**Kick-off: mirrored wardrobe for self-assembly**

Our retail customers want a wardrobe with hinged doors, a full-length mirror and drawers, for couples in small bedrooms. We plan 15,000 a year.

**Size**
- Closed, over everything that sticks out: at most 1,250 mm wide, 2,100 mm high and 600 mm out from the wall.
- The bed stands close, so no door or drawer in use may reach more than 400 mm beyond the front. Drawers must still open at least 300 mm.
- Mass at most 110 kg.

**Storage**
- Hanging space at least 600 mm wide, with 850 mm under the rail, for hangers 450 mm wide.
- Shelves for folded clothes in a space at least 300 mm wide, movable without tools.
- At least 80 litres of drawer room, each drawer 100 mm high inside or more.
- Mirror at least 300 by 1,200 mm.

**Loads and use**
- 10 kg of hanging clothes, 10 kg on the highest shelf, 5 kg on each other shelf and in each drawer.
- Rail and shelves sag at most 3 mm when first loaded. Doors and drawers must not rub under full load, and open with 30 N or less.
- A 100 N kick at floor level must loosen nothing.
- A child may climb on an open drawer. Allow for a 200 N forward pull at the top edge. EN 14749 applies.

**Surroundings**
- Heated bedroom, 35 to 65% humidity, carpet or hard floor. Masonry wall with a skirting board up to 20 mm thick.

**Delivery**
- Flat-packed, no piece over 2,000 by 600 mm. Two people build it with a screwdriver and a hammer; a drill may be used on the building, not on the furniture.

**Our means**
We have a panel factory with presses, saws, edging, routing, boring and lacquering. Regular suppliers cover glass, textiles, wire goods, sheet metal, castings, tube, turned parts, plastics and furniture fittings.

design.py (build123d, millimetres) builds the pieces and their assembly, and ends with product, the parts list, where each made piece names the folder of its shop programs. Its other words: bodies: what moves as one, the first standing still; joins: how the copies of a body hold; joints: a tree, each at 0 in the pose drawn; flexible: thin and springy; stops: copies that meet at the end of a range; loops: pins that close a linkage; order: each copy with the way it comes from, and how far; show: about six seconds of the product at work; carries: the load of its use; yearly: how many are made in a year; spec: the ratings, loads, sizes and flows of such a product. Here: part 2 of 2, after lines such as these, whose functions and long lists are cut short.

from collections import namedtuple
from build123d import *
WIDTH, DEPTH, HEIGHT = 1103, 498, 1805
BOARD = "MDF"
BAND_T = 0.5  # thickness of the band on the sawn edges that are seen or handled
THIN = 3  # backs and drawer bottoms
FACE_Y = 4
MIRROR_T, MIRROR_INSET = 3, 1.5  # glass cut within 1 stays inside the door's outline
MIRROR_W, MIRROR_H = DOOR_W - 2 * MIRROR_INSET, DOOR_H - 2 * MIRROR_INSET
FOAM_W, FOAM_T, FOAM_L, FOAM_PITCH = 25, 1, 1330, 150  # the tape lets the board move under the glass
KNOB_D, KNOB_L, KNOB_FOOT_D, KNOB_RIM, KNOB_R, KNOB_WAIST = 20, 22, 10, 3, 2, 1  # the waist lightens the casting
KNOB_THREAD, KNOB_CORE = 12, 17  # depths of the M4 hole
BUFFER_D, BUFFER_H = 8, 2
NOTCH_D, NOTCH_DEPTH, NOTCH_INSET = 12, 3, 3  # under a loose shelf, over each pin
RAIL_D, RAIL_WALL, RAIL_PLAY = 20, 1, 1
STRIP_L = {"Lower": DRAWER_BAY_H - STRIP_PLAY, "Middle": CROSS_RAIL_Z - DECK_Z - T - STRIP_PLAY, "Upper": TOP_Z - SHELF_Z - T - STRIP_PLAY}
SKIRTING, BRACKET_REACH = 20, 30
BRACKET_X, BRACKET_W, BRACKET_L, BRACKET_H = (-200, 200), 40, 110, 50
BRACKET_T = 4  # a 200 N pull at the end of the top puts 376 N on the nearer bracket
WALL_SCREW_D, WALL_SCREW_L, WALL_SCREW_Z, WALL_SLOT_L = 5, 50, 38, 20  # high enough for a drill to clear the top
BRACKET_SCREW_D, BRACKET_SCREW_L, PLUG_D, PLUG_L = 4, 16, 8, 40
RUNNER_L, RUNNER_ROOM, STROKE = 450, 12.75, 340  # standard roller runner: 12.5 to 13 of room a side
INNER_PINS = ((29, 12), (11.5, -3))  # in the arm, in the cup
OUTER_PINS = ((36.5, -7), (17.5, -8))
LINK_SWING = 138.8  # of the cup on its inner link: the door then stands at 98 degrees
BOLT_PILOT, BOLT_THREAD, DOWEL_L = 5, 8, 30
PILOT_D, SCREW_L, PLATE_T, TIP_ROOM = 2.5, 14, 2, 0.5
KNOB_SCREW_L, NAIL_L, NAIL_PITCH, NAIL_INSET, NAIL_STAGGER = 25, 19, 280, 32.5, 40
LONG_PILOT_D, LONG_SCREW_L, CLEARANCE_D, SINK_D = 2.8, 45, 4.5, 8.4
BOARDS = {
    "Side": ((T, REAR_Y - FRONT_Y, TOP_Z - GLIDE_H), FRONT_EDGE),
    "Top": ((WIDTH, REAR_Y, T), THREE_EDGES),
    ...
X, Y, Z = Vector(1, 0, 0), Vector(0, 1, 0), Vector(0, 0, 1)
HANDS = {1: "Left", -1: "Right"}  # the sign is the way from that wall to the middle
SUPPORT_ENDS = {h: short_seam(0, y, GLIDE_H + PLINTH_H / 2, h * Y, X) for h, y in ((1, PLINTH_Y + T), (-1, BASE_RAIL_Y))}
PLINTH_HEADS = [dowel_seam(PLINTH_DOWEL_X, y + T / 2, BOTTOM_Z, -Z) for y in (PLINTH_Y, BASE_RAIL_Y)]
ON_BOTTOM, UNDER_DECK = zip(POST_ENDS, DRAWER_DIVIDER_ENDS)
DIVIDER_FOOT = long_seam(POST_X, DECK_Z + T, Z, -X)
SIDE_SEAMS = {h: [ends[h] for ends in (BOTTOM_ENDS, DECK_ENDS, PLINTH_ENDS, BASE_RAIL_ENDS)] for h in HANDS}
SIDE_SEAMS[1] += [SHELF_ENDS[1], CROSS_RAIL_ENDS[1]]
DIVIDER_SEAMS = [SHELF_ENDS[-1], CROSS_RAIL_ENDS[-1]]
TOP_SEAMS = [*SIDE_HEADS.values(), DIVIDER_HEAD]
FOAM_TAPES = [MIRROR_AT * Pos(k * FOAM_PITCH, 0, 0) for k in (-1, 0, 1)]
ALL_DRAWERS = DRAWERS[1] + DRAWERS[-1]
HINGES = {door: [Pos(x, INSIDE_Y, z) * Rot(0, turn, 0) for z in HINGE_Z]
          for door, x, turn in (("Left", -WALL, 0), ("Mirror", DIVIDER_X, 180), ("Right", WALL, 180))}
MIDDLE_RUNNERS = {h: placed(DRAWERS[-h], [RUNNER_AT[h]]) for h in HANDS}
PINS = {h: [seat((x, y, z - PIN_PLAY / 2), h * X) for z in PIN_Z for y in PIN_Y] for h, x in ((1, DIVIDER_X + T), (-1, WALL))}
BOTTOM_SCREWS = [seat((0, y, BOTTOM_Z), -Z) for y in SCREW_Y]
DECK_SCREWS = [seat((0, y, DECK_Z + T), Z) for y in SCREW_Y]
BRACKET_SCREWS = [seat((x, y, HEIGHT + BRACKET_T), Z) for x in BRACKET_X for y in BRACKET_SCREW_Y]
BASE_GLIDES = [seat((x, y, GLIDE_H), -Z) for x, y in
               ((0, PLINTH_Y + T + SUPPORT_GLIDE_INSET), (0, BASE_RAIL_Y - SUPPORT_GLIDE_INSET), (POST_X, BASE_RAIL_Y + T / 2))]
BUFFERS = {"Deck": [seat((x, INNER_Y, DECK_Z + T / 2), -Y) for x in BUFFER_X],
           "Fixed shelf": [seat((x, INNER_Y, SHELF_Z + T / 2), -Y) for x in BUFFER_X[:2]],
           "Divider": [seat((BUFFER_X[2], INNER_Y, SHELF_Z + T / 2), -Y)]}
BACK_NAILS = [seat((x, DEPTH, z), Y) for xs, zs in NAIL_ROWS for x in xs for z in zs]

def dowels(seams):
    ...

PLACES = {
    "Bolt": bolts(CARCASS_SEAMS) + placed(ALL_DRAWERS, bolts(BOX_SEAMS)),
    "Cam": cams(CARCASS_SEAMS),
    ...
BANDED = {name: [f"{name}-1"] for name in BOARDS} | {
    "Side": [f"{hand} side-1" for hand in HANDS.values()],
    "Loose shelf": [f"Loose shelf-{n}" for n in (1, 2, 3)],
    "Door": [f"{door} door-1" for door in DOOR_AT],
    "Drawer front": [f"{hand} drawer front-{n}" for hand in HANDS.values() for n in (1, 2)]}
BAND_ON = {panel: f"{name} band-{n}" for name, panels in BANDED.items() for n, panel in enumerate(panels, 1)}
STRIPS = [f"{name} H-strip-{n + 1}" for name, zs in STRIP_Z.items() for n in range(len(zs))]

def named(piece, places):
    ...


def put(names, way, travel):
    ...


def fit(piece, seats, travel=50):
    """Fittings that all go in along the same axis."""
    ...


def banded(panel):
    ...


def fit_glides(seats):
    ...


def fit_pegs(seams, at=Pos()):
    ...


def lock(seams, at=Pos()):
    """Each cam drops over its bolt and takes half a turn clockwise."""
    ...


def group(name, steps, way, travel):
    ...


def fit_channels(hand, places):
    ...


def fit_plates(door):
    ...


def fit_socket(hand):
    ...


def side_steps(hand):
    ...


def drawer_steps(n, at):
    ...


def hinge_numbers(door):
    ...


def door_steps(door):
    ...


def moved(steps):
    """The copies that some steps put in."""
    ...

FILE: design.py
order = [
    *banded("Bottom-1"), fit("Dowel", dowels(ON_BOTTOM)), put(["Rear post-1"], Z, 50),
    *group("drawer divider", [*banded("Drawer divider-1"), *fit_channels(1, MIDDLE_RUNNERS[1]), *fit_channels(-1, MIDDLE_RUNNERS[-1])], Z, 50),
    fit("Divider screw", BOTTOM_SCREWS),
    *group("deck", [*banded("Deck-1"), fit("Dowel", dowels(UNDER_DECK)), *fit_pegs([DIVIDER_FOOT])], Z, 50), fit("Divider screw", DECK_SCREWS),
    fit("Dowel", dowels(PLINTH_HEADS)),
    *group("base", [{"put": ["Base support-1"]},
                    *group("plinth", [{"put": ["Plinth-1"]}, *fit_pegs([SUPPORT_ENDS[1]])], -Y, 50),
                    *group("base rail", [{"put": ["Plinth-2"]}, *fit_pegs([SUPPORT_ENDS[-1]])], Y, 50),
                    *lock(list(SUPPORT_ENDS.values())), *fit_glides(BASE_GLIDES)], -Z, 50),
    *group("divider", [*banded("Divider-1"), *fit_pegs(DIVIDER_SEAMS), *fit_plates("Mirror"), *fit_socket(-1)], Z, 50),
    *group("fixed shelf", banded("Fixed shelf-1"), -X, 50), put(["Cross rail-1"], -X, 50), *lock([DIVIDER_FOOT, *DIVIDER_SEAMS]),
    *group("left side", side_steps(1) + fit_socket(1), -X, 50), *lock(SIDE_SEAMS[1]),
    *group("right side", side_steps(-1), X, 50), *lock(SIDE_SEAMS[-1]),
    *group("top", [*banded("Top-1"), *fit_pegs(TOP_SEAMS)], Z, 50), *lock(TOP_SEAMS),
    put(["Outer back-1"], Y, 20), put(STRIPS, X, 20), {"put": ["Middle back-1"], "path": [[20, 0, 0], [0, 20, 0]]},
    put(["Outer back-2"], Y, 20), fit("Nail", BACK_NAILS),
    put(["Wall bracket-1", "Wall bracket-2"], Z, 50), fit("Bracket screw", BRACKET_SCREWS),
    put(named("Wall plug", PLACES["Wall plug"]), Y, 50), fit("Wall screw", PLACES["Wall screw"], 60),
    {"put": ["Hanging rail-1"], "path": [[0, 0, RAIL_D + 5], [0, -300, 0]]},
    fit("Buffer", PLACES["Buffer"]), fit("Shelf pin", PINS[1]), fit("Shelf pin", PINS[-1]),
]

for n, shelf in enumerate(BANDED["Loose shelf"], 1):
    order += [{"group": f"shelf {n}", "steps": banded(shelf)}, {"put": [f"@shelf {n}"], "path": [[0, 0, 2 * NOTCH_DEPTH], [0, -DEPTH, 0]]}]

# ---- What moves
DRAWER_WAY = [[0, -STROKE, 0], [0, 0, 1.8], [0, -62, 0], [0, 0, 10.7], [0, -100, 0]]
bodies, joints, loops, stops = {"carcass": []}, [], [], []
for n, at in enumerate(ALL_DRAWERS, 1):
    name, steps = f"drawer {n}", drawer_steps(n, at)
    order += [{"group": name, "steps": steps}, {"put": ["@" + name], "path": DRAWER_WAY}]
    bodies[name] = moved(steps)
    joints += [{"name": name, "type": "slide", "on": "carcass", "moves": name, "at": at.position, "axis": -Y, "range": [0, STROKE],
                "holds_by": [f"Left runner-{n}", f"Left channel-{n}"]}]  # a dip in both tracks holds it shut only; elsewhere it rolls freely
    stops += [{"joint": name, "at": end, "between": [f"{hand} runner-{n}", f"{hand} channel-{n}"]} for end in (0, STROKE) for hand in HANDS.values()]

# Each hinge is a four-bar linkage. The top one's inner link carries the door's joint; the other links follow.
# The mirror door has no knob: it is pulled by its edge once the left door is open.
for door, buffer in (("Right", "Buffer-3"), ("Mirror", "Buffer-2"), ("Left", "Buffer-1")):
    name, steps = f"{door.lower()} door", door_steps(door)
    order += group(name, steps, -Y, 100)  # a door is hung standing open, so that its clamp screws can be reached
    bodies[name] = [copy for copy in moved(steps) if "link" not in copy and "arm" not in copy]
    for n, at in zip(hinge_numbers(door), HINGES[door]):
        axis = at.z_axis.direction
        for link, pins in (("Inner link", INNER_PINS), ("Outer link", OUTER_PINS)):
            body = f"{link.lower()} {n}"
            in_arm, in_cup = ((at * Pos(pin)).position for pin in pins)
            bodies[body] = [f"{link}-{n}"]
            joints += [{"name": body, "type": "hinge", "on": "carcass", "moves": body, "at": in_arm, "axis": axis}]
            if link == "Inner link" and at == HINGES[door][-1]:
                # All three hinges stop the door, and their springs hold it only near shut
                joints += [{"name": name, "type": "hinge", "on": body, "moves": name, "at": in_cup, "axis": -axis,
                            "range": [0, LINK_SWING], "holds_by": [f"Hinge cup-{n}", f"{link}-{n}"]}]
                stops += [{"joint": name, "at": LINK_SWING, "between": [f"Hinge cup-{n}", f"{link}-{n}"]},
                          {"joint": name, "at": 0, "between": [f"{door} door-1", buffer]}]
            else:
                loops += [{"between": [body, name], "at": in_cup, "axis": axis}]

PANELS = ["Left side", "Right side", "Top", "Bottom", "Plinth", "Base support", "Rear post", "Deck", "Divider", "Drawer divider",
          "Fixed shelf", "Cross rail", "Loose shelf", "Outer back", "Middle back", "Left door", "Mirror door", "Right door",
          "Left drawer front", "Right drawer front", "Left drawer side", "Right drawer side", "Drawer back", "Drawer bottom"]
HINGE = {"bought": "concealed hinge 35 mm, inset, self-closing, slide-on", "material": "steel", "finish": "nickel"}
ROLLER = {h: {"bought": f"self-closing roller drawer runner {RUNNER_L} mm, 25 kg, {name.lower()} hand",
              "material": "steel", "finish": "white paint", "grams": 130} for h, name in HANDS.items()}

product = {
    "name": "Three-door mirrored wardrobe with four drawers",
    "yearly": 15000,
    "pieces": {
        **{name: {"folder": name.lower().replace(" ", "_"), "material": BOARD, "finish": "oak"} for name in PANELS},
        "Knob": {"folder": "knob", "material": "zinc", "finish": "nickel",
                 "threads": [{"male": False, "d": 4, "pitch": 0.7, "from": [0, 0, 0], "to": [0, 0, KNOB_THREAD]}]},
        "Hanging rail": {"folder": "hanging_rail", "material": "mild steel S235", "finish": "chrome"},
        "Rail socket": {"folder": "rail_socket", "material": "ABS", "finish": "grey plastic"},
        "Mirror": {"bought": f"mirror {MIRROR_W:g} x {MIRROR_H:g} x {MIRROR_T}, ground edges, safety backed",
                   "material": "glass", "finish": "chrome"},  # clear glass, silvered on its back
        "Mirror tape": {"bought": f"double-sided foam mirror tape {FOAM_W} x {FOAM_T}", "material": "foam", "finish": "black foam"},
        "Hinge plate": {"bought": "four-hole hinge mounting plate with clamp screw", "material": "steel", "finish": "nickel", "grams": 25},
        "Hinge arm": HINGE, "Inner link": HINGE, "Outer link": HINGE, "Hinge cup": HINGE | {"grams": 18},
        "Left channel": ROLLER[1], "Left runner": ROLLER[1], "Right channel": ROLLER[-1], "Right runner": ROLLER[-1],
        "Wall bracket": {"bought": f"slotted angle bracket {BRACKET_L} x {BRACKET_H} x {BRACKET_W} x {BRACKET_T}", "material": "steel", "finish": "zinc steel"},
        **{name: {"bought": f"pan-head chipboard screw {d} x {length}", "material": "steel", "finish": "zinc steel",
                  "threads": [{"male": True, "d": d, "pitch": -0.45 * d, "from": [0, 0, 0], "to": [0, 0, -length]}]}
           for name, d, length in (("Bracket screw", BRACKET_SCREW_D, BRACKET_SCREW_L), ("Wall screw", WALL_SCREW_D, WALL_SCREW_L))},
        "Wall plug": {"bought": f"nylon wall plug {PLUG_D} x {PLUG_L}", "material": "PA6", "finish": "grey plastic"},
        "Bolt": {"bought": "cam bolt 6 x 34", "material": "steel", "finish": "zinc steel",
                 "threads": [{"male": True, "d": 6, "pitch": -1.8, "from": [0, 0, 0], "to": [0, 0, -BOLT_THREAD]}]},
        "Cam": {"bought": "cam lock 15 x 12", "material": "zinc", "finish": "zinc"},
        "Drawer cam": {"bought": "cam lock 15 x 9.5", "material": "zinc", "finish": "zinc"},
        "Dowel": {"bought": "fluted dowel 8 x 30", "material": "beech", "finish": "beech"},
        "Drawer dowel": {"bought": "fluted dowel 6 x 30", "material": "beech", "finish": "beech"},
        "Screw": {"bought": f"WOOD 3.5x{SCREW_L}"},
        "Divider screw": {"bought": f"WOOD 4x{LONG_SCREW_L}"},
        "Knob screw": {"bought": f"ISO7045 M4x{KNOB_SCREW_L}"},
        "Nail": {"bought": f"nail 1.4 x {NAIL_L}", "material": "steel", "finish": "zinc steel"},
        "Glide": {"bought": "furniture glide 15 x 4", "material": "HDPE", "finish": "grey plastic"},  # sold with its nail in it
        "Shelf pin": {"bought": "shelf pin 5 x 16 with collar", "material": "steel", "finish": "nickel"},
        "Buffer": {"bought": f"self-adhesive door buffer {BUFFER_D} x {BUFFER_H}", "material": "rubber", "finish": "light grey plastic"},
        **{f"{name} band": {"bought": f"oak-effect edge band {BAND_T} mm, off the roll", "material": "ABS", "finish": "oak"} for name in BOARDS},
        **{f"{name} H-strip": {"bought": f"clip-on H-profile for {THIN} mm backs, {length:g} long", "material": "PVC",
                               "finish": "#b98f5e plastic", "flexible": True} for name, length in STRIP_L.items()},
    },
    "bodies": bodies,
    "joins": [
        *[[tape, face, "glue"] for tape in named("Mirror tape", FOAM_TAPES) for face in ("Mirror door-1", "Mirror-1")],
        *[[strip, back, "clamp"] for strip in STRIPS for back in ("Outer back-1", "Middle back-1")],
        *[[band, panel, "glue"] for panel, band in BAND_ON.items()],
        *[[buffer, f"{panel} band-1", "glue"] for panel, seats in BUFFERS.items() for buffer in named("Buffer", seats)],
        *[[f"Hinge arm-{n}", f"Hinge plate-{n}", "clamp"] for door in HINGES for n in hinge_numbers(door)],
        *[[f"Loose shelf-{k // 2 + 1}", pin, "rests"] for h in HANDS for k, pin in enumerate(named("Shelf pin", PINS[h]))],
        *[["Hanging rail-1", f"Rail socket-{n}", "rests"] for n in (1, 2)],
    ],
    "joints": joints,
    "loops": loops,
    "stops": stops,
    "order": order,
    "show": [
        {"move": {"left door": LINK_SWING, "right door": LINK_SWING}, "seconds": 1.4},
        {"move": {"mirror door": LINK_SWING}, "seconds": 1},
        {"move": {"drawer 1": STROKE, "drawer 4": STROKE}, "seconds": 1.2},
        {"move": {"drawer 1": 0, "drawer 4": 0, "mirror door": 0}, "seconds": 1.2},
        {"move": {"left door": 0, "right door": 0}, "seconds": 1.2},
    ],
    "carries": [
        {"on": ["Hanging rail-1"], "newtons": 100},
        {"on": ["Fixed shelf-1"], "newtons": 100},
        *[{"on": [f"Loose shelf-{n}"], "newtons": 50} for n in (1, 2, 3)],
        *[{"on": [f"Drawer bottom-{n}"], "newtons": 50} for n in (1, 2, 3, 4)],
    ],
    "spec": {"size": [WIDTH, KNOB_L - FACE_Y + DEPTH + SKIRTING + WALL_SCREW_L - BRACKET_T, HEIGHT + BRACKET_H]},  # with knobs and wall fixings
}
